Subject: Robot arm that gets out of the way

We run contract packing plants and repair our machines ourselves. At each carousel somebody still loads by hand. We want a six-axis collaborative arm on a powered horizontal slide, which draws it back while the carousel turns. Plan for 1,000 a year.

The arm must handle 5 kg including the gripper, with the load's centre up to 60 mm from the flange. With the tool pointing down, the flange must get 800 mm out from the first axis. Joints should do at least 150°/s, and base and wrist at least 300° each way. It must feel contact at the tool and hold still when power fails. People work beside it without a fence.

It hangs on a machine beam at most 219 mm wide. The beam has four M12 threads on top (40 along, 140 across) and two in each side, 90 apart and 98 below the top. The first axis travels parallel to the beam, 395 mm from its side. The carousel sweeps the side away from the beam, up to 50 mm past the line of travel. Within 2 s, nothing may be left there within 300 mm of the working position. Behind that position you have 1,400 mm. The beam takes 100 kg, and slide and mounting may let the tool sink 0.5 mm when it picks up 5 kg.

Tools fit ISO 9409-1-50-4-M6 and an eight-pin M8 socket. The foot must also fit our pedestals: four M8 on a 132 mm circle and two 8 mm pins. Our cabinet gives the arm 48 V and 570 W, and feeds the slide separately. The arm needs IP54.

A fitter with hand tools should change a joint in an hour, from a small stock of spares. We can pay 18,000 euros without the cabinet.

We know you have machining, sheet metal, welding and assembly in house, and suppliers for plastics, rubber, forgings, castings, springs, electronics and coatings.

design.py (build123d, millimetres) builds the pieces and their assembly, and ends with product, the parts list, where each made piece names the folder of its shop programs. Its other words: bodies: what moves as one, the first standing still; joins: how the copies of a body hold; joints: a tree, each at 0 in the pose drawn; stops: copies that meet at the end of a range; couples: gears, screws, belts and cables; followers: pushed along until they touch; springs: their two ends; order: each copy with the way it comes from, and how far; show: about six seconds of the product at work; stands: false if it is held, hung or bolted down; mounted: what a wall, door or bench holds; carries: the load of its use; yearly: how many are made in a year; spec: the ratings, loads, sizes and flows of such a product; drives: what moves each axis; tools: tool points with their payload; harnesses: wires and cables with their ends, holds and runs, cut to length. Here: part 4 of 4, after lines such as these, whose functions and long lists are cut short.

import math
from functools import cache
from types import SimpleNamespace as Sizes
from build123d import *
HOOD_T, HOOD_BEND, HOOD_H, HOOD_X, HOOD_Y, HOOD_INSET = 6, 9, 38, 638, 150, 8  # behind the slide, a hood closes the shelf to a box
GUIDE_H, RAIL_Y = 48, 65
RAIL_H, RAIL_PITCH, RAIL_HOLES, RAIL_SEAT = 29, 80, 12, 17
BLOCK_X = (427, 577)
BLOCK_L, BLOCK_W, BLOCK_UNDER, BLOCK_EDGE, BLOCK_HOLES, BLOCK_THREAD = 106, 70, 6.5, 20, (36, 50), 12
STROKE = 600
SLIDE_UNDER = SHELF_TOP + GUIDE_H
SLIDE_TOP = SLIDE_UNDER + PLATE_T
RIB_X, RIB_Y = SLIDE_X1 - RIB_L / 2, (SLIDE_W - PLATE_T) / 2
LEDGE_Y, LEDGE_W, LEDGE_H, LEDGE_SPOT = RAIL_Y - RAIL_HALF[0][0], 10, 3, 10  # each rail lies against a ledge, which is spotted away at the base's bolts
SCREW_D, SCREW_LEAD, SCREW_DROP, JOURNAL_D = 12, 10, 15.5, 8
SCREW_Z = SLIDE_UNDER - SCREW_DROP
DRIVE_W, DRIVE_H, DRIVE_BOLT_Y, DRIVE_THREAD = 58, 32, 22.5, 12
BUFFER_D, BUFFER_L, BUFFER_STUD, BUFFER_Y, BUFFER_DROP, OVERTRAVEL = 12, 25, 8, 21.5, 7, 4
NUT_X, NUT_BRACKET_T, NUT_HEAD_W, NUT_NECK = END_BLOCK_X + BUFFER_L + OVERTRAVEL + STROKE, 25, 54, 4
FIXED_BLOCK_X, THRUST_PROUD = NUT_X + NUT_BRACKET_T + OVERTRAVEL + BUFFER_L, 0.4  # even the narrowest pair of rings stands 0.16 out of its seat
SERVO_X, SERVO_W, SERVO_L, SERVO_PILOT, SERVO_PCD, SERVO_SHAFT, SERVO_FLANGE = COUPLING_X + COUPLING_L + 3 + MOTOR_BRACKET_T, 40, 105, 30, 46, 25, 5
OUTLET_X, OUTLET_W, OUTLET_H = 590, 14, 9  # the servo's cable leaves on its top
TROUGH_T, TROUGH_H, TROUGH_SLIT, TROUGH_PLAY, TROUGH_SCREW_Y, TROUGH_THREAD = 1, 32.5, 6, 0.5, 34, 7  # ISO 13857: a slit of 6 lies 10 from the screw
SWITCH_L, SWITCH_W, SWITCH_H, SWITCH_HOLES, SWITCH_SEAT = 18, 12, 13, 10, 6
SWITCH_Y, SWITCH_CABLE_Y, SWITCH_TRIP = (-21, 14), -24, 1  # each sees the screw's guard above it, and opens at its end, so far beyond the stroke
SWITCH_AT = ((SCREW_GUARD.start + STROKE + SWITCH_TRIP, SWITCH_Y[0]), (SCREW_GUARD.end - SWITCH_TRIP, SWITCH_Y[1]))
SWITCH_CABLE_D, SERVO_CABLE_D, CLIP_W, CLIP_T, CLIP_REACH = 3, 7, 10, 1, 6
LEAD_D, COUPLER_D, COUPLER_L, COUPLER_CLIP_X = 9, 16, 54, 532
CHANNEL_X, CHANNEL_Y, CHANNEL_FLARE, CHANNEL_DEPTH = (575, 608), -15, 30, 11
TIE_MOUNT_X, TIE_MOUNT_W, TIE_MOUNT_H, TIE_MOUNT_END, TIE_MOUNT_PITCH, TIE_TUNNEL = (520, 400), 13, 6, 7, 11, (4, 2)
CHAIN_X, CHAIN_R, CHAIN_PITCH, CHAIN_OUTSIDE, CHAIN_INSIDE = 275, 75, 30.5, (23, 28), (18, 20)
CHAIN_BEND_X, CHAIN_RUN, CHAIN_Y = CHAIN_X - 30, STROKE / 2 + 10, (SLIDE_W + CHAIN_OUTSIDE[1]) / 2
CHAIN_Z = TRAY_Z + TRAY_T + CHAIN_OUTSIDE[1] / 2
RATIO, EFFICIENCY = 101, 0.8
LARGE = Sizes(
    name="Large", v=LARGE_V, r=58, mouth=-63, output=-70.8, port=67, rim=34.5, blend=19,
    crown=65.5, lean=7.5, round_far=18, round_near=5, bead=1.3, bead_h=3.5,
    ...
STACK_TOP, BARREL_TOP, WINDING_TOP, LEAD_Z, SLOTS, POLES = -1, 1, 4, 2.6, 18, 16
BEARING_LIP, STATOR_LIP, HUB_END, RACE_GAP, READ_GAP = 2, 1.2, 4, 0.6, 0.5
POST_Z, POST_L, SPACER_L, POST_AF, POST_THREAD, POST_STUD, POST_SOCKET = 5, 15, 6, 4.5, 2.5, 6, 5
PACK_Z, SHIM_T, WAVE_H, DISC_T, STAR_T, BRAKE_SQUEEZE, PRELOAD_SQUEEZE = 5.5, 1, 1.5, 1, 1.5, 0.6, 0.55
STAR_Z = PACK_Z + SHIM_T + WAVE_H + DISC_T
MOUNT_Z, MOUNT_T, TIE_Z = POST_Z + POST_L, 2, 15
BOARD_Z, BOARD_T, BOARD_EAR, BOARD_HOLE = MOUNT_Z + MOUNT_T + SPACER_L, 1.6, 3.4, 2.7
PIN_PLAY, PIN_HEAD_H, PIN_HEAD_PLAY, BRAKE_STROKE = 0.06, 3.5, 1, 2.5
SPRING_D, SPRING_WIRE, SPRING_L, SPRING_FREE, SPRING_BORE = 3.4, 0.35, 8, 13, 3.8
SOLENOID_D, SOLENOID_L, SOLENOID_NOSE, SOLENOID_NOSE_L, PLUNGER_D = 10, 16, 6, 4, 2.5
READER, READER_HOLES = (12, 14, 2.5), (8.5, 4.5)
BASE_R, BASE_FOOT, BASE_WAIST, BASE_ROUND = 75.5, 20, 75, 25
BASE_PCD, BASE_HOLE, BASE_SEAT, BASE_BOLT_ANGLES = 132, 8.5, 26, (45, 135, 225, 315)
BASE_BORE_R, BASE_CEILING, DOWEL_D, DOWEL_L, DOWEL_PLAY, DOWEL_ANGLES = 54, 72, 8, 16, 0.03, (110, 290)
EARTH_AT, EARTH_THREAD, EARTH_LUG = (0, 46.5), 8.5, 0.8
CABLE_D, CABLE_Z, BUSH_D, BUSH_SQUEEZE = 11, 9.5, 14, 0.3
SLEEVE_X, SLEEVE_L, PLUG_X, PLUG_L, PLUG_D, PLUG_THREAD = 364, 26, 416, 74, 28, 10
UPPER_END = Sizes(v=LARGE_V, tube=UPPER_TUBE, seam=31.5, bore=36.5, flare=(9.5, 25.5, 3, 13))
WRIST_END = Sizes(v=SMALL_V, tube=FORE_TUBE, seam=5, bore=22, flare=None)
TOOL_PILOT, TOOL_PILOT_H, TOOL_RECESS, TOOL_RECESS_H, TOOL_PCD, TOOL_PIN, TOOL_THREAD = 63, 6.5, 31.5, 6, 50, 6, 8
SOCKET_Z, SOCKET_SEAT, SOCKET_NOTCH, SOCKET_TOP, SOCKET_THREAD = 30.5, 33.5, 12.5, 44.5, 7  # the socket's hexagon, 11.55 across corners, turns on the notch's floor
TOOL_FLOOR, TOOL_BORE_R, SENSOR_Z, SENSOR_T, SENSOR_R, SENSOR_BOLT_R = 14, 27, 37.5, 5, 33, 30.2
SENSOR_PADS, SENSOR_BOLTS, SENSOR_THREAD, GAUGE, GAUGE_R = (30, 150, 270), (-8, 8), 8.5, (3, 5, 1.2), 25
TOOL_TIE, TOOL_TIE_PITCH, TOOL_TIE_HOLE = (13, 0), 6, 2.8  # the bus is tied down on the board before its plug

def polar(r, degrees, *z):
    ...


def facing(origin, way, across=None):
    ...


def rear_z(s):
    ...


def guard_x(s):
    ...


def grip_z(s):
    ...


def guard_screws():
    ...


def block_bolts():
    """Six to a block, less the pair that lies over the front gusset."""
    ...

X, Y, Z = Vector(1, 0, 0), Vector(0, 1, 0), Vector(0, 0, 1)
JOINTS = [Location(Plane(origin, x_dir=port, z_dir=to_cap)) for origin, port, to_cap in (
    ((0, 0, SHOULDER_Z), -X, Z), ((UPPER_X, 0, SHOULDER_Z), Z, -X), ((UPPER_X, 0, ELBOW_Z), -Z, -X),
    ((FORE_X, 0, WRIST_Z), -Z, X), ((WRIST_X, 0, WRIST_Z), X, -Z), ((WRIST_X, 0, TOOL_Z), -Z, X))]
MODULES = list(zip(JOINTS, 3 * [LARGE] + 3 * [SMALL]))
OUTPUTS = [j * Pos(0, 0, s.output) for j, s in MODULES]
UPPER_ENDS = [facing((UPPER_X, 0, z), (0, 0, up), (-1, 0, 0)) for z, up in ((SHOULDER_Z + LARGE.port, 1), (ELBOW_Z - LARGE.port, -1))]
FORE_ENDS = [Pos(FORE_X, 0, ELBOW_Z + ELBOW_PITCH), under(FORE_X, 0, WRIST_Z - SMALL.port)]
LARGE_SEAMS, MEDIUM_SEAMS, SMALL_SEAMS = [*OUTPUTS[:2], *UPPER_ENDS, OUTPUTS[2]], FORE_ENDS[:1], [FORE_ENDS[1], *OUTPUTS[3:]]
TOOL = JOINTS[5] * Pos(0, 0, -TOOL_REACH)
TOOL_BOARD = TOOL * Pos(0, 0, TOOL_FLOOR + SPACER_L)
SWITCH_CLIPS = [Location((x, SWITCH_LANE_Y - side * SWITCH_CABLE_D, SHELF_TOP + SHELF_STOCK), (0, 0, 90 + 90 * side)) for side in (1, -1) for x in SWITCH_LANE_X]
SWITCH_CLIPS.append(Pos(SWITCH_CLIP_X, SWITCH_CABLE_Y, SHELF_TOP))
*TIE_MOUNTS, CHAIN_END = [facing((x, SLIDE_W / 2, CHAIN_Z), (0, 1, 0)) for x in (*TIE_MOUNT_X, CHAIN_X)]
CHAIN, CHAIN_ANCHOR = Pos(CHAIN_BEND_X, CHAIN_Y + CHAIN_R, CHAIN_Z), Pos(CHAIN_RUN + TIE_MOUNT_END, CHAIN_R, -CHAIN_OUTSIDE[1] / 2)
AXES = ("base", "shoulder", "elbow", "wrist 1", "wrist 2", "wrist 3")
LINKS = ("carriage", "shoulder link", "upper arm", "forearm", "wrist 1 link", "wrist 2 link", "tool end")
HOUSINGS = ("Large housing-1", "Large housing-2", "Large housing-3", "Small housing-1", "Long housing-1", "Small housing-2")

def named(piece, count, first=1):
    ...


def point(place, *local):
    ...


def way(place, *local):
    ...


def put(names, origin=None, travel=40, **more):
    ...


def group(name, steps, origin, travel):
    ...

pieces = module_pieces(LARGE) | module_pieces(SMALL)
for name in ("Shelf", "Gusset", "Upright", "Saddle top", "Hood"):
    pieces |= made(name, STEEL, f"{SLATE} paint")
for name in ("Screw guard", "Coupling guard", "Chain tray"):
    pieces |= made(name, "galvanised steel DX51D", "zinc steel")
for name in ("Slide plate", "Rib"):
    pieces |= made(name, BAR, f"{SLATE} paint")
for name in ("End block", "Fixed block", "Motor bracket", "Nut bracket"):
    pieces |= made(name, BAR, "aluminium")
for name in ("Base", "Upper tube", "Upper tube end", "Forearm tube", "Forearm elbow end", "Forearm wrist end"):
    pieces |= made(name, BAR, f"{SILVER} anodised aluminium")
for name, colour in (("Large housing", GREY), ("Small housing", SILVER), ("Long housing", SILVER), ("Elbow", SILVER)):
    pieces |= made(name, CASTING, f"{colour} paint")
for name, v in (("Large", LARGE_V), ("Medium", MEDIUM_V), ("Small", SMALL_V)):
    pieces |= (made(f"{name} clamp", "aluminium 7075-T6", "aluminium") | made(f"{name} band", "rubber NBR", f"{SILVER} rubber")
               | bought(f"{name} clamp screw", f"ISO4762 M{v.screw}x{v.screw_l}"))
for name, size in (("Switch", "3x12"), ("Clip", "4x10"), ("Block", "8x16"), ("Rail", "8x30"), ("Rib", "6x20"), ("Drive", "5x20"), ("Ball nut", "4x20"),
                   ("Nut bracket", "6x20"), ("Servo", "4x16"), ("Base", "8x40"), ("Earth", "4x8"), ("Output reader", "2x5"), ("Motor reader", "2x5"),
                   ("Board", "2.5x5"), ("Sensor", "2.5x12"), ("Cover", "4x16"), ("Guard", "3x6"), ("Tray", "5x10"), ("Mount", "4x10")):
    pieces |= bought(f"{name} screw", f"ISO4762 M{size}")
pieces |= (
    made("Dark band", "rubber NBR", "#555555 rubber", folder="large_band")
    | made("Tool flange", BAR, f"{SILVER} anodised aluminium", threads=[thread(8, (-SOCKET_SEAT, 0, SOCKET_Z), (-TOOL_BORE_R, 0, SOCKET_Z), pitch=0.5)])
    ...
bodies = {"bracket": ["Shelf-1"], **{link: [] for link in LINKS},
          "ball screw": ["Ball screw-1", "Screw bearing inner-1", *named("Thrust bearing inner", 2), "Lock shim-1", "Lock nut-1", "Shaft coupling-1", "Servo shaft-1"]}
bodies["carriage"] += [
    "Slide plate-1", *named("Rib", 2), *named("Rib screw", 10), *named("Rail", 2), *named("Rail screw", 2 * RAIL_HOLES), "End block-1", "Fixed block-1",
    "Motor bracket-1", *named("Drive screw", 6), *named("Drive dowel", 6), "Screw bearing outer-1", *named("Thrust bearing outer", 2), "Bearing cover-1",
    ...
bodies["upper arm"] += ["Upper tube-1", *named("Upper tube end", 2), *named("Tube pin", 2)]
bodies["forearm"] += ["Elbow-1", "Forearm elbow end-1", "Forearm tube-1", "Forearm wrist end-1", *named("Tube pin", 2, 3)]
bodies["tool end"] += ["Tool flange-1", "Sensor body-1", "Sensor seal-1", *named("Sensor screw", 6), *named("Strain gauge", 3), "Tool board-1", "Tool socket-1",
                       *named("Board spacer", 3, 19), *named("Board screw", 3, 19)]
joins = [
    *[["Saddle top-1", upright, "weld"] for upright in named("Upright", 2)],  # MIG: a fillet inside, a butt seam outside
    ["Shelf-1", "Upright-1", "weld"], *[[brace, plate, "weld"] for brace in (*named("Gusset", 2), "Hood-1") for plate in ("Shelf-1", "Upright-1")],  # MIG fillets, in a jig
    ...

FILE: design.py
joints = [
    {"name": "slide", "type": "slide", "on": "bracket", "moves": "carriage", "at": [BLOCK_X[0], -RAIL_Y, SLIDE_UNDER - RAIL_H / 2], "axis": [1, 0, 0],
     "range": [-OVERTRAVEL, STROKE + OVERTRAVEL]},
    {"name": "ball screw", "type": "hinge", "on": "carriage", "moves": "ball screw", "at": [FIXED_BLOCK_X, 0, SCREW_Z], "axis": [1, 0, 0]}]
couples = [{"follows": "ball screw", "drive": "slide", "ratio": 360 / SCREW_LEAD, "between": ["Ball screw-1", "Ball nut-1"], "unit": True}]
drives = [{"joint": "slide", "by": ["Servo-1", "Servo shaft-1"], "rated": 180, "peak": 540, "speed": 500, "brake": True}]  # 0.32 and 0.96 N m at 90%
stops = [{"joint": "slide", "at": end, "between": [buffer, "Nut bracket-1"]} for end, buffer in ((-OVERTRAVEL, "Buffer-3"), (STROKE + OVERTRAVEL, "Buffer-1"))]
springs, followers = [], []


def module(k):
    """Enters joint k in the lists above, and gives the steps that build it."""
    (place, s), axis = MODULES[k], AXES[k]
    own = lambda piece, count=1: named(f"{s.name} {piece}", count, k % 3 * count + 1)
    shared = lambda piece, count=1: named(piece, count, k * count + 1)
    up, down, long = way(place, 0, 0, 1), way(place, 0, 0, -1), 3 * s.r
    inner, outer, o_rings, clips, discs = (own(piece, 2) for piece in ("bearing inner", "bearing outer", "O ring", "circlip", "friction disc"))

    # The first two joints stand on their outputs and turn their housings; the others turn their outputs.
    case, output = (LINKS[k + 1], LINKS[k]) if k < 2 else (LINKS[k], LINKS[k + 1])
    bodies[case] += [HOUSINGS[k], outer[1], *o_rings, *own("gear screw", s.bolts), *own("cap screw", len(s.cap_angles)),
                     *[own(piece)[0] for piece in ("stator", "outer ring", "rollers", "lip seal", "flexspline", "end plate", "mounting plate", "grommet",
                                                   "grommet tie", "drive board", "slide ring", "gasket", "cap")],
                     *[name for piece, count in (("Brake spring", 1), ("Solenoid", 1), ("Output encoder reader", 1), ("Output reader screw", 2), ("Motor encoder reader", 1),
                                                 ("Motor reader screw", 2), ("Post", 3), ("Board spacer", 3), ("Board screw", 3)) for name in shared(piece, count)]]
    bodies[output] += [*own("output ring"), *own("output track"), *own("cable tube"), *own("preload washer"), outer[0]]
    bodies[f"{axis} rotor"] = [*[own(piece)[0] for piece in ("shaft", "wave cam", "flexible bearing", "rotor hub", "rotor", "shim", "wave washer", "encoder ring")],
                               *inner, *clips, *discs]
    bodies[f"{axis} brake pin"], bodies[f"{axis} plunger"], bodies[f"{axis} star wheel"] = own("brake pin"), shared("Solenoid plunger"), own("star wheel")
    joins.extend([
        [*own("stator"), HOUSINGS[k], "glue"], [*own("rotor"), *own("rotor hub"), "glue"], [*own("encoder ring"), *own("shaft"), "glue"],
        [*own("cable tube"), *own("output ring"), "glue"], [*own("rotor hub"), *own("shaft"), "glue"], [*own("wave cam"), *own("shaft"), "glue"],
        [*own("grommet"), *own("drive board"), "press"], [*own("grommet tie"), *own("grommet"), "tie"], *[[name, *own("shaft"), "press"] for name in inner]])

    turn = up if k < 3 else down
    # The modules have no stops; the controller keeps the links off each other and off the slide.
    drawn = -90 if axis in ("shoulder", "wrist 1") else 0
    pin = lambda z: point(place, *polar(s.pin_r, s.pin_angle, z))
    joints.extend([
        {"name": axis, "type": "hinge", "on": LINKS[k], "moves": LINKS[k + 1], "at": point(place, 0, 0, s.roller_z), "axis": turn, "range": [-360 - drawn, 360 - drawn]},
        {"name": f"{axis} rotor", "type": "hinge", "on": case, "moves": f"{axis} rotor", "at": point(place, 0, 0, rear_z(s) + s.bearing.width / 2), "axis": turn},
        {"name": f"{axis} slip", "type": "hinge", "on": f"{axis} rotor", "moves": f"{axis} star wheel", "at": point(place, 0, 0, STAR_Z + STAR_T / 2), "axis": turn,
         "holds_by": [discs[0], *own("star wheel")]},
        {"name": f"{axis} brake", "type": "slide", "on": case, "moves": f"{axis} plunger", "at": pin(BOARD_Z), "axis": up, "range": [0, BRAKE_STROKE]},
        {"name": f"{axis} brake pin", "type": "slide", "on": case, "moves": f"{axis} brake pin", "at": pin(0), "axis": up, "range": [0, BRAKE_STROKE]}])
    followers.append({"joint": f"{axis} brake pin", "between": own("brake pin") + shared("Solenoid plunger"), "toward": 1})
    # The flexible bearing drives the output ring through the flexspline's 200 teeth, and the rollers orbit at half speed
    couples.append({"follows": f"{axis} rotor", "drive": axis, "ratio": -RATIO if k < 2 else RATIO, "between": own("flexible bearing") + own("output ring"), "unit": True})
    rated = min(s.motor_torque * RATIO * EFFICIENCY, s.gear_limit)  # what the motor gives without end, or the gear's limit for mean torque
    drives.extend([{"joint": axis, "by": own("stator") + own("rotor"), "rated": rated, "peak": s.peak, "speed": 180, "brake": True},
                   {"joint": f"{axis} brake", "by": shared("Solenoid") + shared("Solenoid plunger"), "rated": 3, "peak": 5, "speed": 100}])
    stops.extend({"joint": f"{axis} brake", "at": end, "between": shared("Solenoid plunger") + shared("Solenoid")} for end in (0, BRAKE_STROKE))
    springs.append({"copy": shared("Brake spring")[0], "from": [case, pin(POST_Z - s.pin.stem - SPRING_L)], "to": [f"{axis} brake pin", pin(POST_Z - s.pin.stem)]})

    gear = [
        put([own(piece)[0] for piece in ("outer ring", "rollers", "output ring", "lip seal", "output track")]),
        put(own("cable tube"), up, long), put(own("preload washer"), up, long), put(o_rings[0], up, long),
        # Both bearings are pressed onto the shaft on the bench, by their inner rings; their outer rings then slide into their seats.
        # The flexspline goes over the wave generator with its open, toothed end first, and both enter the output ring together.
        *group(f"{axis} shaft", [put(own("shaft")), put(own("wave cam") + own("flexible bearing"), down), put([inner[0], outer[0]], down),
                                 put(own("flexspline"), up, long), put([inner[1], outer[1]], up, long)], up, long),
        *group(f"{axis} end plate", [put(own("end plate")), put(o_rings[1], down)], up, long),
        *group(f"{axis} magnets", [put(own("rotor hub")), put(own("rotor"), down)], up, long),
        put(shared("Output encoder reader"), down), put(shared("Output reader screw", 2), down)]
    plate = [put(own("mounting plate")), put(shared("Motor encoder reader"), down), put(shared("Motor reader screw", 2), down),
             put(shared("Solenoid") + shared("Solenoid plunger"), up)]
    return [
        put(HOUSINGS[k]), put(own("stator"), down, long), *group(f"{axis} gear", gear, down, long), put(own("gear screw", s.bolts), down, 60), put(own("slide ring"), down),
        *[put(name, up, long) for name in (*shared("Brake spring"), *own("brake pin"), clips[0], *own("shim"), *own("wave washer"), discs[0],
                                           *own("star wheel"), discs[1], clips[1], *own("encoder ring"))],
        put(shared("Post", 3), up, long), *group(f"{axis} plate", plate, up, long), put(shared("Board spacer", 3), up, long),
        put(own("drive board"), up, long), put(shared("Board screw", 3), up, long)]


def coupling(size, k, seam, link, band_name, *flanges):
    """Enters coupling k of its size in the lists above, and gives the steps that close it."""
    clamps, screws = named(f"{size} clamp", 2, 2 * k + 1), named(f"{size} clamp screw", 2, 2 * k + 1)
    bodies[link] += [*clamps, *screws, band_name]
    joins.extend([clamp, flange, "clamp"] for clamp in clamps for flange in flanges)
    return [*[put(name, way(seam, 0, side, 0), 70) for pair in (clamps, screws) for name, side in zip(pair, (1, -1))], put(band_name, in_place="opened")]


def closing(k):
    """The steps that shut joint k. Its bus is gripped with the joint in the middle of its range, so that it twists equally each way."""
    place, s = MODULES[k]
    own = lambda piece, count=1: named(f"{s.name} {piece}", count, k % 3 * count + 1)
    up = way(place, 0, 0, 1)
    return [put(own("grommet"), up, 60), put(own("grommet tie"), in_place="tied"),
            *[put(names, up, 60) for names in (own("gasket"), own("cap"), own("cap screw", len(s.cap_angles)))]]


def bearing(kind, k):
    return [f"{kind} bearing inner-{k}", f"{kind} bearing outer-{k}"]


def guide(k):
    return [f"Rail-{k + 1}", *[name for piece, count in (("Guide block", 2), ("Block end cap", 4), ("Block wiper", 4), ("Grease nipple", 2))
                               for name in named(piece, count, k * count + 1)]]


order = [
    put("Saddle top-1"), put("Upright-1", -Y), put("Upright-2", Y), put("Shelf-1", -Y), put(named("Gusset", 2), -Z), put("Hood-1", Z, 90),
    put(named("Dowel", 4, 3), Z), put("Nut shim-1", Z),
    put(named("Limit switch", 2), Z), put(named("Switch screw", 4), Z), put(named("Switch cable clip", 5), Z), put(named("Clip screw", 5), Z),
    put("Chain tray-1", Z, 80), put(named("Tray screw", 4), Z),
    *group("drawer", [
        put("Slide plate-1"), put(named("Rib", 2), Z), put(named("Rib screw", 10), -Z), put(named("Dowel", 2), Z), put(named("Drive dowel", 6), -Z),
        put(named("Tie mount", 2), Y), put(named("Mount screw", 2), Y),
        *group("spindle", [
            put(["Ball screw-1", "Ball nut-1"]), put("Nut bracket-1", -X, 680), put(named("Ball nut screw", 4), X, 80),
            *group("fixed bearing", [put("Fixed block-1"), put(bearing("Thrust", 1), X), put(bearing("Thrust", 2), X), put(named("Buffer", 2, 3), -X)], X, 70),
            put("Lock shim-1", X), put("Lock nut-1", X), put("Bearing cover-1", X), put(named("Cover screw", 2), X), put("Shaft coupling-1", X),
            *group("slide motor", [put("Motor bracket-1"), put(["Servo-1", "Servo shaft-1"], X), put(named("Servo screw", 2), X, 130)], X, 40),
            *group("end bearing", [put("End block-1"), put(bearing("Screw", 1), X), put(named("Buffer", 2), X)], -X, 40)], -Z, 70),
        put(named("Drive screw", 6), Z), put(named("Coupling guard", 2), -Z),
        # Each half of the screw's guard passes under the rail's ledge, and into the nut bracket's neck from the side.
        *[put(name, path=[[0, 0, -LEDGE_H - TROUGH_PLAY], [0, side * DRIVE_W / 2, 0], [0, 0, -60]]) for name, side in zip(named("Screw guard", 2), (1, -1))],
        put(named("Guard screw", len(guard_screws())), -Z, 60),
        put(named("Rail", 2), -Z, 60), put(named("Rail screw", 2 * RAIL_HOLES), -Z, 70), put(named("Rail cap", 2 * RAIL_HOLES), -Z),
        put(guide(0)[1:], X, 320), put(guide(1)[1:], X, 320)], Z, 100),
    put(named("Block screw", len(block_bolts())), -Z, 70), put(named("Nut bracket screw", 4), -Z),
    put(["Energy chain-1", "Chain end-1"], Z, 80), put(named("Mount screw", 2, 3), Y), put(named("Mount screw", 2, 5), Z),
    *group("foot", [put("Base-1"), put("Cable bush-1", -X), put("Earth screw-1", -Z, 90)], Z, 70), put(named("Base screw", 4), Z, 90),
    *group("plug pair", [put("Base plug-1"), put("Lead coupler-1", X), put("Coupler clip-1", X)], Z, 60), put("Clip screw-6", Z, 60),
    put("Base cable clip-1", Z, 60), put("Clip screw-7", Z, 60),
    *group("base joint", module(0), Z, 40), *coupling("Large", 0, LARGE_SEAMS[0], "carriage", "Large band-1", "Base-1", "Large output ring-1"),
    *group("shoulder joint", module(1), -X, 40), *coupling("Large", 1, LARGE_SEAMS[1], "shoulder link", "Dark band-1", HOUSINGS[0], "Large output ring-2"),
    *group("upper tube", [put("Upper tube-1"), put("Upper tube end-1", -Z), put("Upper tube end-2", Z), put(named("Tube pin", 2), X)], Z, 40),
    *coupling("Large", 2, LARGE_SEAMS[2], "upper arm", "Dark band-2", HOUSINGS[1], "Upper tube end-1"),
    *group("elbow joint", module(2), Z, 40), *coupling("Large", 3, LARGE_SEAMS[3], "upper arm", "Dark band-3", HOUSINGS[2], "Upper tube end-2"),
    put("Elbow-1", X), *coupling("Large", 4, LARGE_SEAMS[4], "forearm", "Large band-2", "Elbow-1", "Large output ring-3"),
    *group("forearm tube", [put("Forearm tube-1"), put("Forearm elbow end-1", -Z), put("Forearm wrist end-1", Z), put(named("Tube pin", 2, 3), -X)], Z, 40),
    *coupling("Medium", 0, MEDIUM_SEAMS[0], "forearm", "Medium band-1", "Elbow-1", "Forearm elbow end-1"),
    *group("wrist 1 joint", module(3), Z, 40), *coupling("Small", 0, SMALL_SEAMS[0], "forearm", "Small band-1", HOUSINGS[3], "Forearm wrist end-1"),
    *group("wrist 2 joint", module(4), -X, 40), *coupling("Small", 1, SMALL_SEAMS[1], "wrist 1 link", "Small band-2", HOUSINGS[4], "Small output ring-1"),
    *group("wrist 3 joint", module(5), Z, 40), *coupling("Small", 2, SMALL_SEAMS[2], "wrist 2 link", "Small band-3", HOUSINGS[5], "Small output ring-2"),
    *group("tool", [
        put("Tool flange-1"), put(named("Board spacer", 3, 19), X), put("Tool board-1", X), put(named("Board screw", 3, 19), X), put("Tool socket-1", Z),
        put("Sensor seal-1", X), *group("force sensor", [put("Sensor body-1"), put(named("Strain gauge", 3), -X)], X, 40), put(named("Sensor screw", 6), X)], -X, 40),
    *coupling("Small", 3, SMALL_SEAMS[3], "tool end", "Small band-4", "Sensor body-1", "Small output ring-3"),
    *[step for k in range(len(MODULES)) for step in closing(k)]]

# ======== Wiring
# 48 V comes from the control box, behind its 12 A breaker, through the base's plug and from board to board in AWG16, on XT30 plugs.
# The elbow's board feeds the wrists and the tool (4 A without end, 8 A peak) through a slow 6.3 A fuse (J9) and JST VH plugs of 10 A; AWG22 follows wrist 1.
# Where the bus twists over a short length, it is made of thin, loose wires: through the shoulder, two AWG20 a pole share the plugs' solder cups.
# RS-485 runs beside the supply as a twisted pair, and ends in 120 ohm on the tool board. The base cable's screen and earth core go to the base.
# An SM712 TVS array stands beside each socket of the pair.
# Each drive board makes 12 V for its gate drivers, and 3.3 V for its controller and both encoders (J7 motor, J8 output).
# Its bridge drives the motor (J5: 9 A, 12 A peak, on the large joints; 2.5 A on the small), and its low-side switch holds the brake's solenoid in (J6).
# The tool board makes 0, 12 or 24 V, 0.6 A for the tool's socket (J2), and 3.3 V for the gauges of the force sensor (J3 to J5), whose signals it amplifies.
# The slide's servo (48 V, 3 A, 24 V brake, encoder) and its two switches (24 V) have cables of their own to the control box.
# The box holds the braking resistor too. Its stop button slows all axes, then opens the 48 V contactors, and the springs set every brake.
# The arm's lead and the servo's cable cross the slide side by side in the energy chain, tied down at both of its ends.
DATA_WIRE, THICK_BUS, THIN_BUS = "AWG28 PTFE flex", 4, 2.8  # the bundle across, up to wrist 1 and beyond it
POWER_WIRES = [(1, 16, 12), (2, 20, 12), (1, 16, 12), (1, 16, 4), (1, 22, 2.8), (1, 22, 1.6), (1, 22, 0.4)]  # wires a pole, AWG, amps
SUPPLY_CORES = [["+48V", "1", "1", "red AWG16 PTFE flex", 12], ["GND", "2", "2", "black AWG16 PTFE flex", 12], ["PE", "3", "3", "green-yellow AWG16 PTFE flex", 0],
                ["BUS_A", "4", "4", "orange 0.08 mm2", 0.05], ["BUS_B", "5", "5", "white 0.08 mm2", 0.05]]
ENCODER_CORES = (("+3V3", "red"), ("GND", "black"), ("{}_CLK", "yellow"), ("{}_DATA", "green"))


def in_module(k, piece):
    return f"{MODULES[k][1].name} {piece}-{k % 3 + 1}"


def on_board(k, ref, **more):
    return {"board": in_module(k, "drive board"), "ref": ref, **more}


def tie(k, post, r, angle):
    return {"tie": f"Post-{3 * k + post + 1}", "at": point(JOINTS[k], *polar(r, angle, TIE_Z)), "along": way(JOINTS[k], 0, 0, 1), "after": f"Post-{3 * k + 3}"}


def guard_hold(k):
    place, s = MODULES[k]
    return {"tie": in_module(k, "mounting plate"), "at": point(place, guard_x(s) + MOUNT_T + (THICK_BUS if k <= 3 else THIN_BUS) / 2, 0, TIE_Z), "along": way(place, 0, 0, 1)}


def grommet_hold(k):
    return {"by": in_module(k, "grommet"), "at": point(JOINTS[k], 0, 0, BOARD_Z + grip_z(MODULES[k][1])), "along": way(JOINTS[k], 0, 0, 1), "after": in_module(k, "grommet")}


def leads(name, after, unit, place, socket, cores, size, amps, run, cover=None, **holds):
    """The wires that a unit comes with, from a place whose Z is their way out, to one plug."""
    start = {"on": unit, "by": "lead", "at": point(place, 0, 0, 0), "out": way(place, 0, 0, 1), "row": way(place, 1, 0, 0)}
    return {"name": name, "after": after, "ends": {"unit": start, "plug": socket}, "holds": holds,
            "runs": [{"via": ["unit", *run, "plug"], **({"cover": cover} if cover else {})}],
            "wires": [[net, f"unit.{pin}", f"plug.{pin}", f"{size} {colour}", amps] for pin, (net, colour) in enumerate(cores, 1)]}


def module_leads(k):
    (place, s), axis, after = MODULES[k], AXES[k].title(), f"Board screw-{3 * k + 3}"
    cut, (size, amps) = (LARGE_CUTS, ("AWG16 PTFE", 9)) if s is LARGE else (SMALL_CUTS, ("AWG24 silicone", 2.5))
    radial = lambda r, angle, z: place * Rot(0, 0, angle) * facing((r, 0, z), (1, 0, 0))
    upward = lambda r, angle, z: place * Location(polar(r, angle, z), (0, 0, angle + 90))
    encoder = lambda which: [(net.format(which), colour) for net, colour in ENCODER_CORES]
    return [
        leads(f"{axis} motor", after, in_module(k, "stator"), radial(s.stator_r - STATOR_LIP - 1, s.lead_angle, LEAD_Z), on_board(k, "J5"),
              (("U", "brown"), ("V", "black"), ("W", "grey")), size, amps,
              [cut.motor[0], point(place, *polar(s.post_r + 0.5, s.lead_angle, LEAD_Z + 1)), "tie", cut.motor[1]], tie=tie(k, *s.ties[0])),
        leads(f"{axis} output encoder", after, f"Output encoder reader-{k + 1}", upward(s.bolt_r, s.track_angle, s.gear_z), on_board(k, "J8", fitted_in_place=True),
              encoder("OUTPUT"), "AWG30 PTFE", 0.03,
              [cut.track[0], point(place, *polar(s.bolt_r - 0.5, s.track_angle, s.seat_z + 2 * s.deck)), "tie", cut.track[1]], "sleeve", tie=tie(k, *s.ties[1])),
        leads(f"{axis} motor encoder", after, f"Motor encoder reader-{k + 1}", radial(s.magnet_r - 4 + READER[0], s.reader_angle, MOUNT_Z - READER[2] / 2), on_board(k, "J7"),
              encoder("MOTOR"), "AWG30 PTFE", 0.03, [cut.reader, point(place, *polar(s.disc_r + 3.5, s.reader_angle, BOARD_Z))]),
        leads(f"{axis} brake", after, f"Solenoid-{k + 1}", upward(s.pin_r - SOLENOID_D / 2 + 1, s.pin_angle, MOUNT_Z + MOUNT_T + SOLENOID_L), on_board(k, "J6"),
              (("+48V", "red"), ("BRAKE", "blue")), "AWG30 PTFE", 0.13, [cut.brake])]


def bus_side(k, side, **more):
    """Where the bus meets a drive board, by way of the joint's shaft or port: plugs, hold, runs, and the pins of supply and data."""
    to_wrists = (AXES[k], side) == ("elbow", "shaft")
    cut = getattr(FOREARM_CUTS if to_wrists or (AXES[k], side) == ("wrist 1", "port") else LARGE_CUTS if k < 3 else SMALL_CUTS, side)
    power, data, hold = (f"{side}{kind} {k + 1}" for kind in (" power", " data", ""))
    refs = ("J9" if to_wrists else "J1", "J2") if side == "shaft" else ("J3", "J4")
    ends = {name: on_board(k, ref, keyed="like sockets on a board carry the same nets", **more) for name, ref in zip((power, data), refs)}
    if k >= 3 and side == "shaft":  # the crimped contacts pass a wrist's narrow tube, and are then clicked into their housing
        ends[power]["fitted_in_place"] = True
    return Sizes(ends=ends, last=hold, holds={hold: grommet_hold(k) if side == "shaft" else guard_hold(k)},
                 runs=[[power, cut[0], hold], {"via": [data, cut[1], hold], "cover": "twisted"}], power=(power, 1, 2), data=(data, 1, 2))


def bus(k, after, a, b, *points):
    count, gauge, amps = POWER_WIRES[k]
    wire = lambda kind, n, net, size, load: [net, *(f"{pins[0]}.{pins[n]}" for pins in (getattr(a, kind), getattr(b, kind))), size, load]
    poles = ((1, "GND", "black"), (2, "+48V_WRIST>+48V" if k == 3 else "+48V", "red"))
    return {"name": f"Bus {k + 1}", "after": after, "ends": a.ends | b.ends, "holds": a.holds | b.holds,
            "runs": [*a.runs, {"via": [a.last, BUS_CUTS[k], *points, b.last], "cover": "twisted"}, *b.runs], "cables": [],
            "wires": [*[wire("power", n, net, f"AWG{gauge} PTFE flex {colour}", amps / count) for n, net, colour in poles * count],
                      *[wire("data", n, net, f"{DATA_WIRE} {colour}", 0.05) for n, net, colour in ((1, "BUS_A", "orange"), (2, "BUS_B", "white"))]]}


def at_output(k):
    return point(OUTPUTS[k], 0, 0, 0)


def on_cable(x):
    return [x, 0, SLIDE_TOP + CABLE_Z]


def clipped(clip, place, d):
    return {"by": clip, "at": point(place, 0, 0, d / 2 + CLIP_T), "along": way(place, 1, 0, 0)}

def switch_cable(k):
    (x, y), clips = SWITCH_AT[k], {name: clipped(f"Switch cable clip-{n + 1}", SWITCH_CLIPS[n], SWITCH_CABLE_D) for name, n in (("near", 2 * k), ("far", 2 * k + 1))}
    _, far_y, z = clips["far"]["at"]
    start, gap = ["switch"], sum(BLOCK_X) / 2 + (1 - 2 * k) * SWITCH_CABLE_D
    if k == 0:  # the front switch's cable is clipped once more, behind the nut's bracket
        clips["first"] = clipped("Switch cable clip-5", SWITCH_CLIPS[4], SWITCH_CABLE_D)
        start += [SWITCH_CUTS[4], [NUT_X, SWITCH_CABLE_Y, z], [NUT_X + NUT_BRACKET_T, SWITCH_CABLE_Y, z], "first"]
    return {"name": f"Slide switch {k + 1}", "after": "Switch screw-4", "holds": clips,
            "ends": {"switch": {"on": f"Limit switch-{k + 1}", "by": "mould", "at": [x + SWITCH_L / 2, y, z], "out": list(X)},
                     "box": {"by": "open", "at": [HOOD_X, far_y, z], "out": list(-X)}},
            "runs": [[*start, SWITCH_CUTS[k], *[[gap, RAIL_Y + side * BLOCK_W / 2, z] for side in (-1, 1)], "near", SWITCH_CUTS[2], "far", SWITCH_CUTS[3], "box"]],
            "cables": [{"kind": "3x0.14 sensor cable", "d": SWITCH_CABLE_D, "from": "switch", "to": "box",
                        "cores": [[net, str(pin), str(pin), colour, 0.02] for pin, (net, colour) in enumerate((("+24V", "brown"), ("0V", "blue"), (f"END{k + 1}", "black")), 1)]}]}


def slide_cables():
    """The arm's lead and the servo's cable, from the carriage to the chain's fixed end."""
    ties = dict(zip(("rear", "front", "moving end", "fixed end"), zip((*named("Tie mount", 2), "Chain end-1", "Energy chain-1"), (*TIE_MOUNTS, CHAIN_END, CHAIN * CHAIN_ANCHOR))))
    start, anchor, r = PLUG_X + PLUG_L + COUPLER_L, (CHAIN * CHAIN_ANCHOR).position.X, CHAIN_Y / 2
    outlet, low = [OUTLET_X, OUTLET_W / 2, SCREW_Z + (SERVO_W + OUTLET_H) / 2], SLIDE_TOP - CHANNEL_DEPTH / 2
    turn = [[start + x, r + y, z] for x, y, z in (polar(r, -45, SLIDE_TOP + LEAD_D / 2), polar(r, 0, low + 2), polar(r, 45, low))]
    in_chain = round(CHAIN_X + anchor - 2 * CHAIN_BEND_X + math.pi * CHAIN_R)
    return {"name": "Slide cables", "after": "Clip screw-6",
            "ends": {"coupler": {"on": "Lead coupler-1", "drawn": "Lead coupler-1", "by": "M23 6", "at": on_cable(start), "out": list(X)},
                     "servo": {"on": "Servo-1", "by": "mould", "at": outlet, "out": list(Y)},
                     "box": {"by": "open", "at": [HOOD_X, CHAIN_Y + 2 * CHAIN_R, CHAIN_Z], "out": list(-X), "fitted_in_place": True}},  # both are threaded under the rib by their bare ends
            "holds": {name: {"tie": copy, "at": point(place, 0, 0, CHAIN_OUTSIDE[1] / 2), "along": list(-X)} for name, (copy, place) in ties.items()},
            "runs": [["coupler", LEAD_CUT, *turn, "rear"], ["servo", SERVO_CUT, [OUTLET_X, r, low], [CHANNEL_X[0], RIB_Y, low], "rear"],
                     ["rear", TIE_MOUNT_X[0] - TIE_MOUNT_X[1], "front", TIE_MOUNT_X[1] - CHAIN_X, "moving end"],
                     {"via": ["moving end", in_chain, "fixed end"], "chain": True}, ["fixed end", HOOD_X - anchor, "box"]],
            "cables": [{"kind": "3x1.35 + 2x0.08 twisted pair screened chain cable, PTFE cores", "d": LEAD_D, "from": "box", "to": "coupler", "cores": SUPPLY_CORES},
                       {"kind": "screened hybrid servo chain cable with brake and encoder pairs", "d": SERVO_CABLE_D, "from": "servo", "to": "box", "amps": 3}]}


# Free lengths of the runs
LARGE_CUTS = Sizes(motor=(26, 60), track=(78, 41), reader=55, brake=22, shaft=(31, 27), port=(58, 47))
SMALL_CUTS = Sizes(motor=(23, 45), track=(61, 40), reader=33, brake=18, shaft=(24, 22), port=(46, 48))
BUS_CUTS, BASE_CUTS, FOREARM_CUTS, TOOL_CUT = (312, 158, 350, 527, 157, 131, 144), (26, 49, 250.3, 23, 95), Sizes(shaft=(35, 27), port=(54, 48)), 39
SWITCH_CUTS, LEAD_CUT, SERVO_CUT, GAUGE_CUT, SOCKET_CUT = (185, 158, 70.2, 38, 92), 205, 155, 18, 17

inlet = Sizes(
    ends={"plug": {"on": "Base plug-1", "drawn": "Base plug-1", "by": "M23 6", "at": on_cable(PLUG_X), "out": list(-X)},
          "strip": {"by": "strip", "body": "carriage", "at": on_cable(BASE_BORE_R - 12), "along": list(X)},
          "earth": {"on": "Earth screw-1", "by": "ring M4", "at": [*EARTH_AT, SLIDE_TOP + BASE_CEILING], "out": [0.6, -0.8, 0], "row": list(-Z)}},
    holds={"label start": {"at": on_cable(SLEEVE_X + SLEEVE_L), "along": list(X)}, "label end": {"at": on_cable(SLEEVE_X), "along": list(X)},
           "clip": {"by": "Base cable clip-1", "at": on_cable(RIB_X), "along": list(X)},
           "bush": {"by": "Cable bush-1", "at": on_cable((BASE_BORE_R + BASE_R) / 2), "along": list(X)}},
    runs=[["plug", BASE_CUTS[0], "label start"], {"via": ["label start", SLEEVE_L, "label end"], "cover": "white shrink"},
          ["label end", BASE_CUTS[1], "clip", BASE_CUTS[2], "bush", BASE_CUTS[3], "strip"], ["strip", BASE_CUTS[4], "earth"]],
    last="strip", power=("strip", 2, 1), data=("strip", 4, 5))
base_bus = bus(0, "Earth screw-1", inlet, bus_side(0, "shaft", after="@base joint"), at_output(0))
base_bus["wires"].append(["PE", "strip.3", "earth.1", "AWG16 PTFE flex green-yellow"])  # the screen is crimped into the same ring
base_bus["cables"].append({"kind": "white 3x1.35 + 2x0.08 twisted pair screened robot cable, PTFE cores", "d": CABLE_D, "from": "plug", "to": "strip", "cores": SUPPLY_CORES})
tool_plug = Sizes(ends={"tool": {"board": "Tool board-1", "ref": "J1", "after": "Tool board-1"}}, last="tool tie", runs=[["tool tie", TOOL_CUT, "tool"]], power=("tool", 1, 2), data=("tool", 3, 4),
                  holds={"tool tie": {"tie": "Tool board-1", "at": point(TOOL_BOARD, *TOOL_TIE, BOARD_T + THIN_BUS / 2), "along": way(TOOL_BOARD, 0, 1, 0), "after": "Tool board-1"}})

harnesses = [
    *[harness for k in range(len(MODULES)) for harness in module_leads(k)], base_bus,
    bus(1, "@shoulder joint", bus_side(0, "port"), bus_side(1, "shaft"), at_output(1)),
    bus(2, "@shoulder joint", bus_side(1, "port"), bus_side(2, "port", after="@elbow joint"), *[point(end, 0, 0, UPPER_END.seam) for end in UPPER_ENDS]),
    bus(3, "@elbow joint", bus_side(2, "shaft"), bus_side(3, "port", after="@wrist 1 joint"), at_output(2), *[point(end, 0, 0, WRIST_END.seam) for end in FORE_ENDS]),
    bus(4, "@wrist 2 joint", bus_side(3, "shaft"), bus_side(4, "port"), at_output(3)),
    bus(5, "@wrist 3 joint", bus_side(4, "shaft"), bus_side(5, "port"), at_output(4)),
    bus(6, "@tool", bus_side(5, "shaft"), tool_plug, at_output(5)),
    *[leads(f"Gauge {k + 1}", "Sensor screw-6", f"Strain gauge-{k + 1}", TOOL * Rot(0, 0, pad + 60) * facing((GAUGE_R - GAUGE[0] / 2, 0, SENSOR_Z - 0.2), (-1, 0, 0)),
            {"board": "Tool board-1", "ref": f"J{k + 3}", "keyed": "each lead reaches only its own socket"},
            (("V_GAUGE", "red"), ("GAUGE_RETURN", "black"), (f"BEND{k + 1}", "white"), (f"SHEAR{k + 1}", "green")), "AWG30 PTFE", 0.01, [GAUGE_CUT]) for k, pad in enumerate(SENSOR_PADS)],
    leads("Tool socket", "Tool socket-1", "Tool socket-1", TOOL * facing((SOCKET_THREAD - SOCKET_SEAT, 0, SOCKET_Z), (1, 0, 0)), {"board": "Tool board-1", "ref": "J2", "fitted_in_place": True},
          tuple(zip(("AI2", "AI3", "DI1", "DI0", "V_TOOL", "DO1", "DO0", "GND"), ("white", "brown", "green", "yellow", "grey", "pink", "blue", "red"))), "AWG30 PTFE", 0.6, [SOCKET_CUT]),
    switch_cable(0), switch_cable(1), slide_cables()]

product = {
    "name": "Six-axis collaborative arm on a drawer slide",
    "yearly": 1000,
    "pieces": pieces, "bodies": bodies, "joins": joins, "joints": joints, "couples": couples, "drives": drives, "stops": stops, "springs": springs,
    "followers": followers, "harnesses": harnesses, "order": order,
    "tools": [{"on": "Tool flange-1", "at": point(TOOL, 0, 0, 0), "payload_kg": 5}],
    "carries": [{"on": ["Tool flange-1"], "newtons": 50}],
    "stands": False, "mounted": ["Saddle top-1", *named("Upright", 2)],
    "show": [
        {"move": {"slide": STROKE, "base": 20, "shoulder": 20, "elbow": 80, "wrist 1": -10, "wrist 2": -90}, "seconds": 2},
        {"move": {"shoulder": 35, "elbow": 90, "wrist 1": -35}, "seconds": 0.6},
        {"move": {"shoulder": 15, "elbow": 70, "wrist 1": 5}, "seconds": 0.6},
        {"move": {"slide": 0, "base": 90, "wrist 3": 90}, "seconds": 2},
        {"move": {"shoulder": 45, "elbow": 65, "wrist 1": -20, "wrist 3": 180}, "seconds": 1},
        {"move": {axis: 0 for axis in AXES}, "seconds": 1.6}],
    "spec": {"grams": 76000, "volts": 48, "watts": 570, "ip": 54, "mates": [["Tool flange-1", f"PCD {TOOL_PCD}"], ["Base-1", f"PCD {BASE_PCD}"]],
             "loads": [{"joint": axis, "newton_metres": s.peak} for axis, (_, s) in zip(AXES, MODULES)]},
}
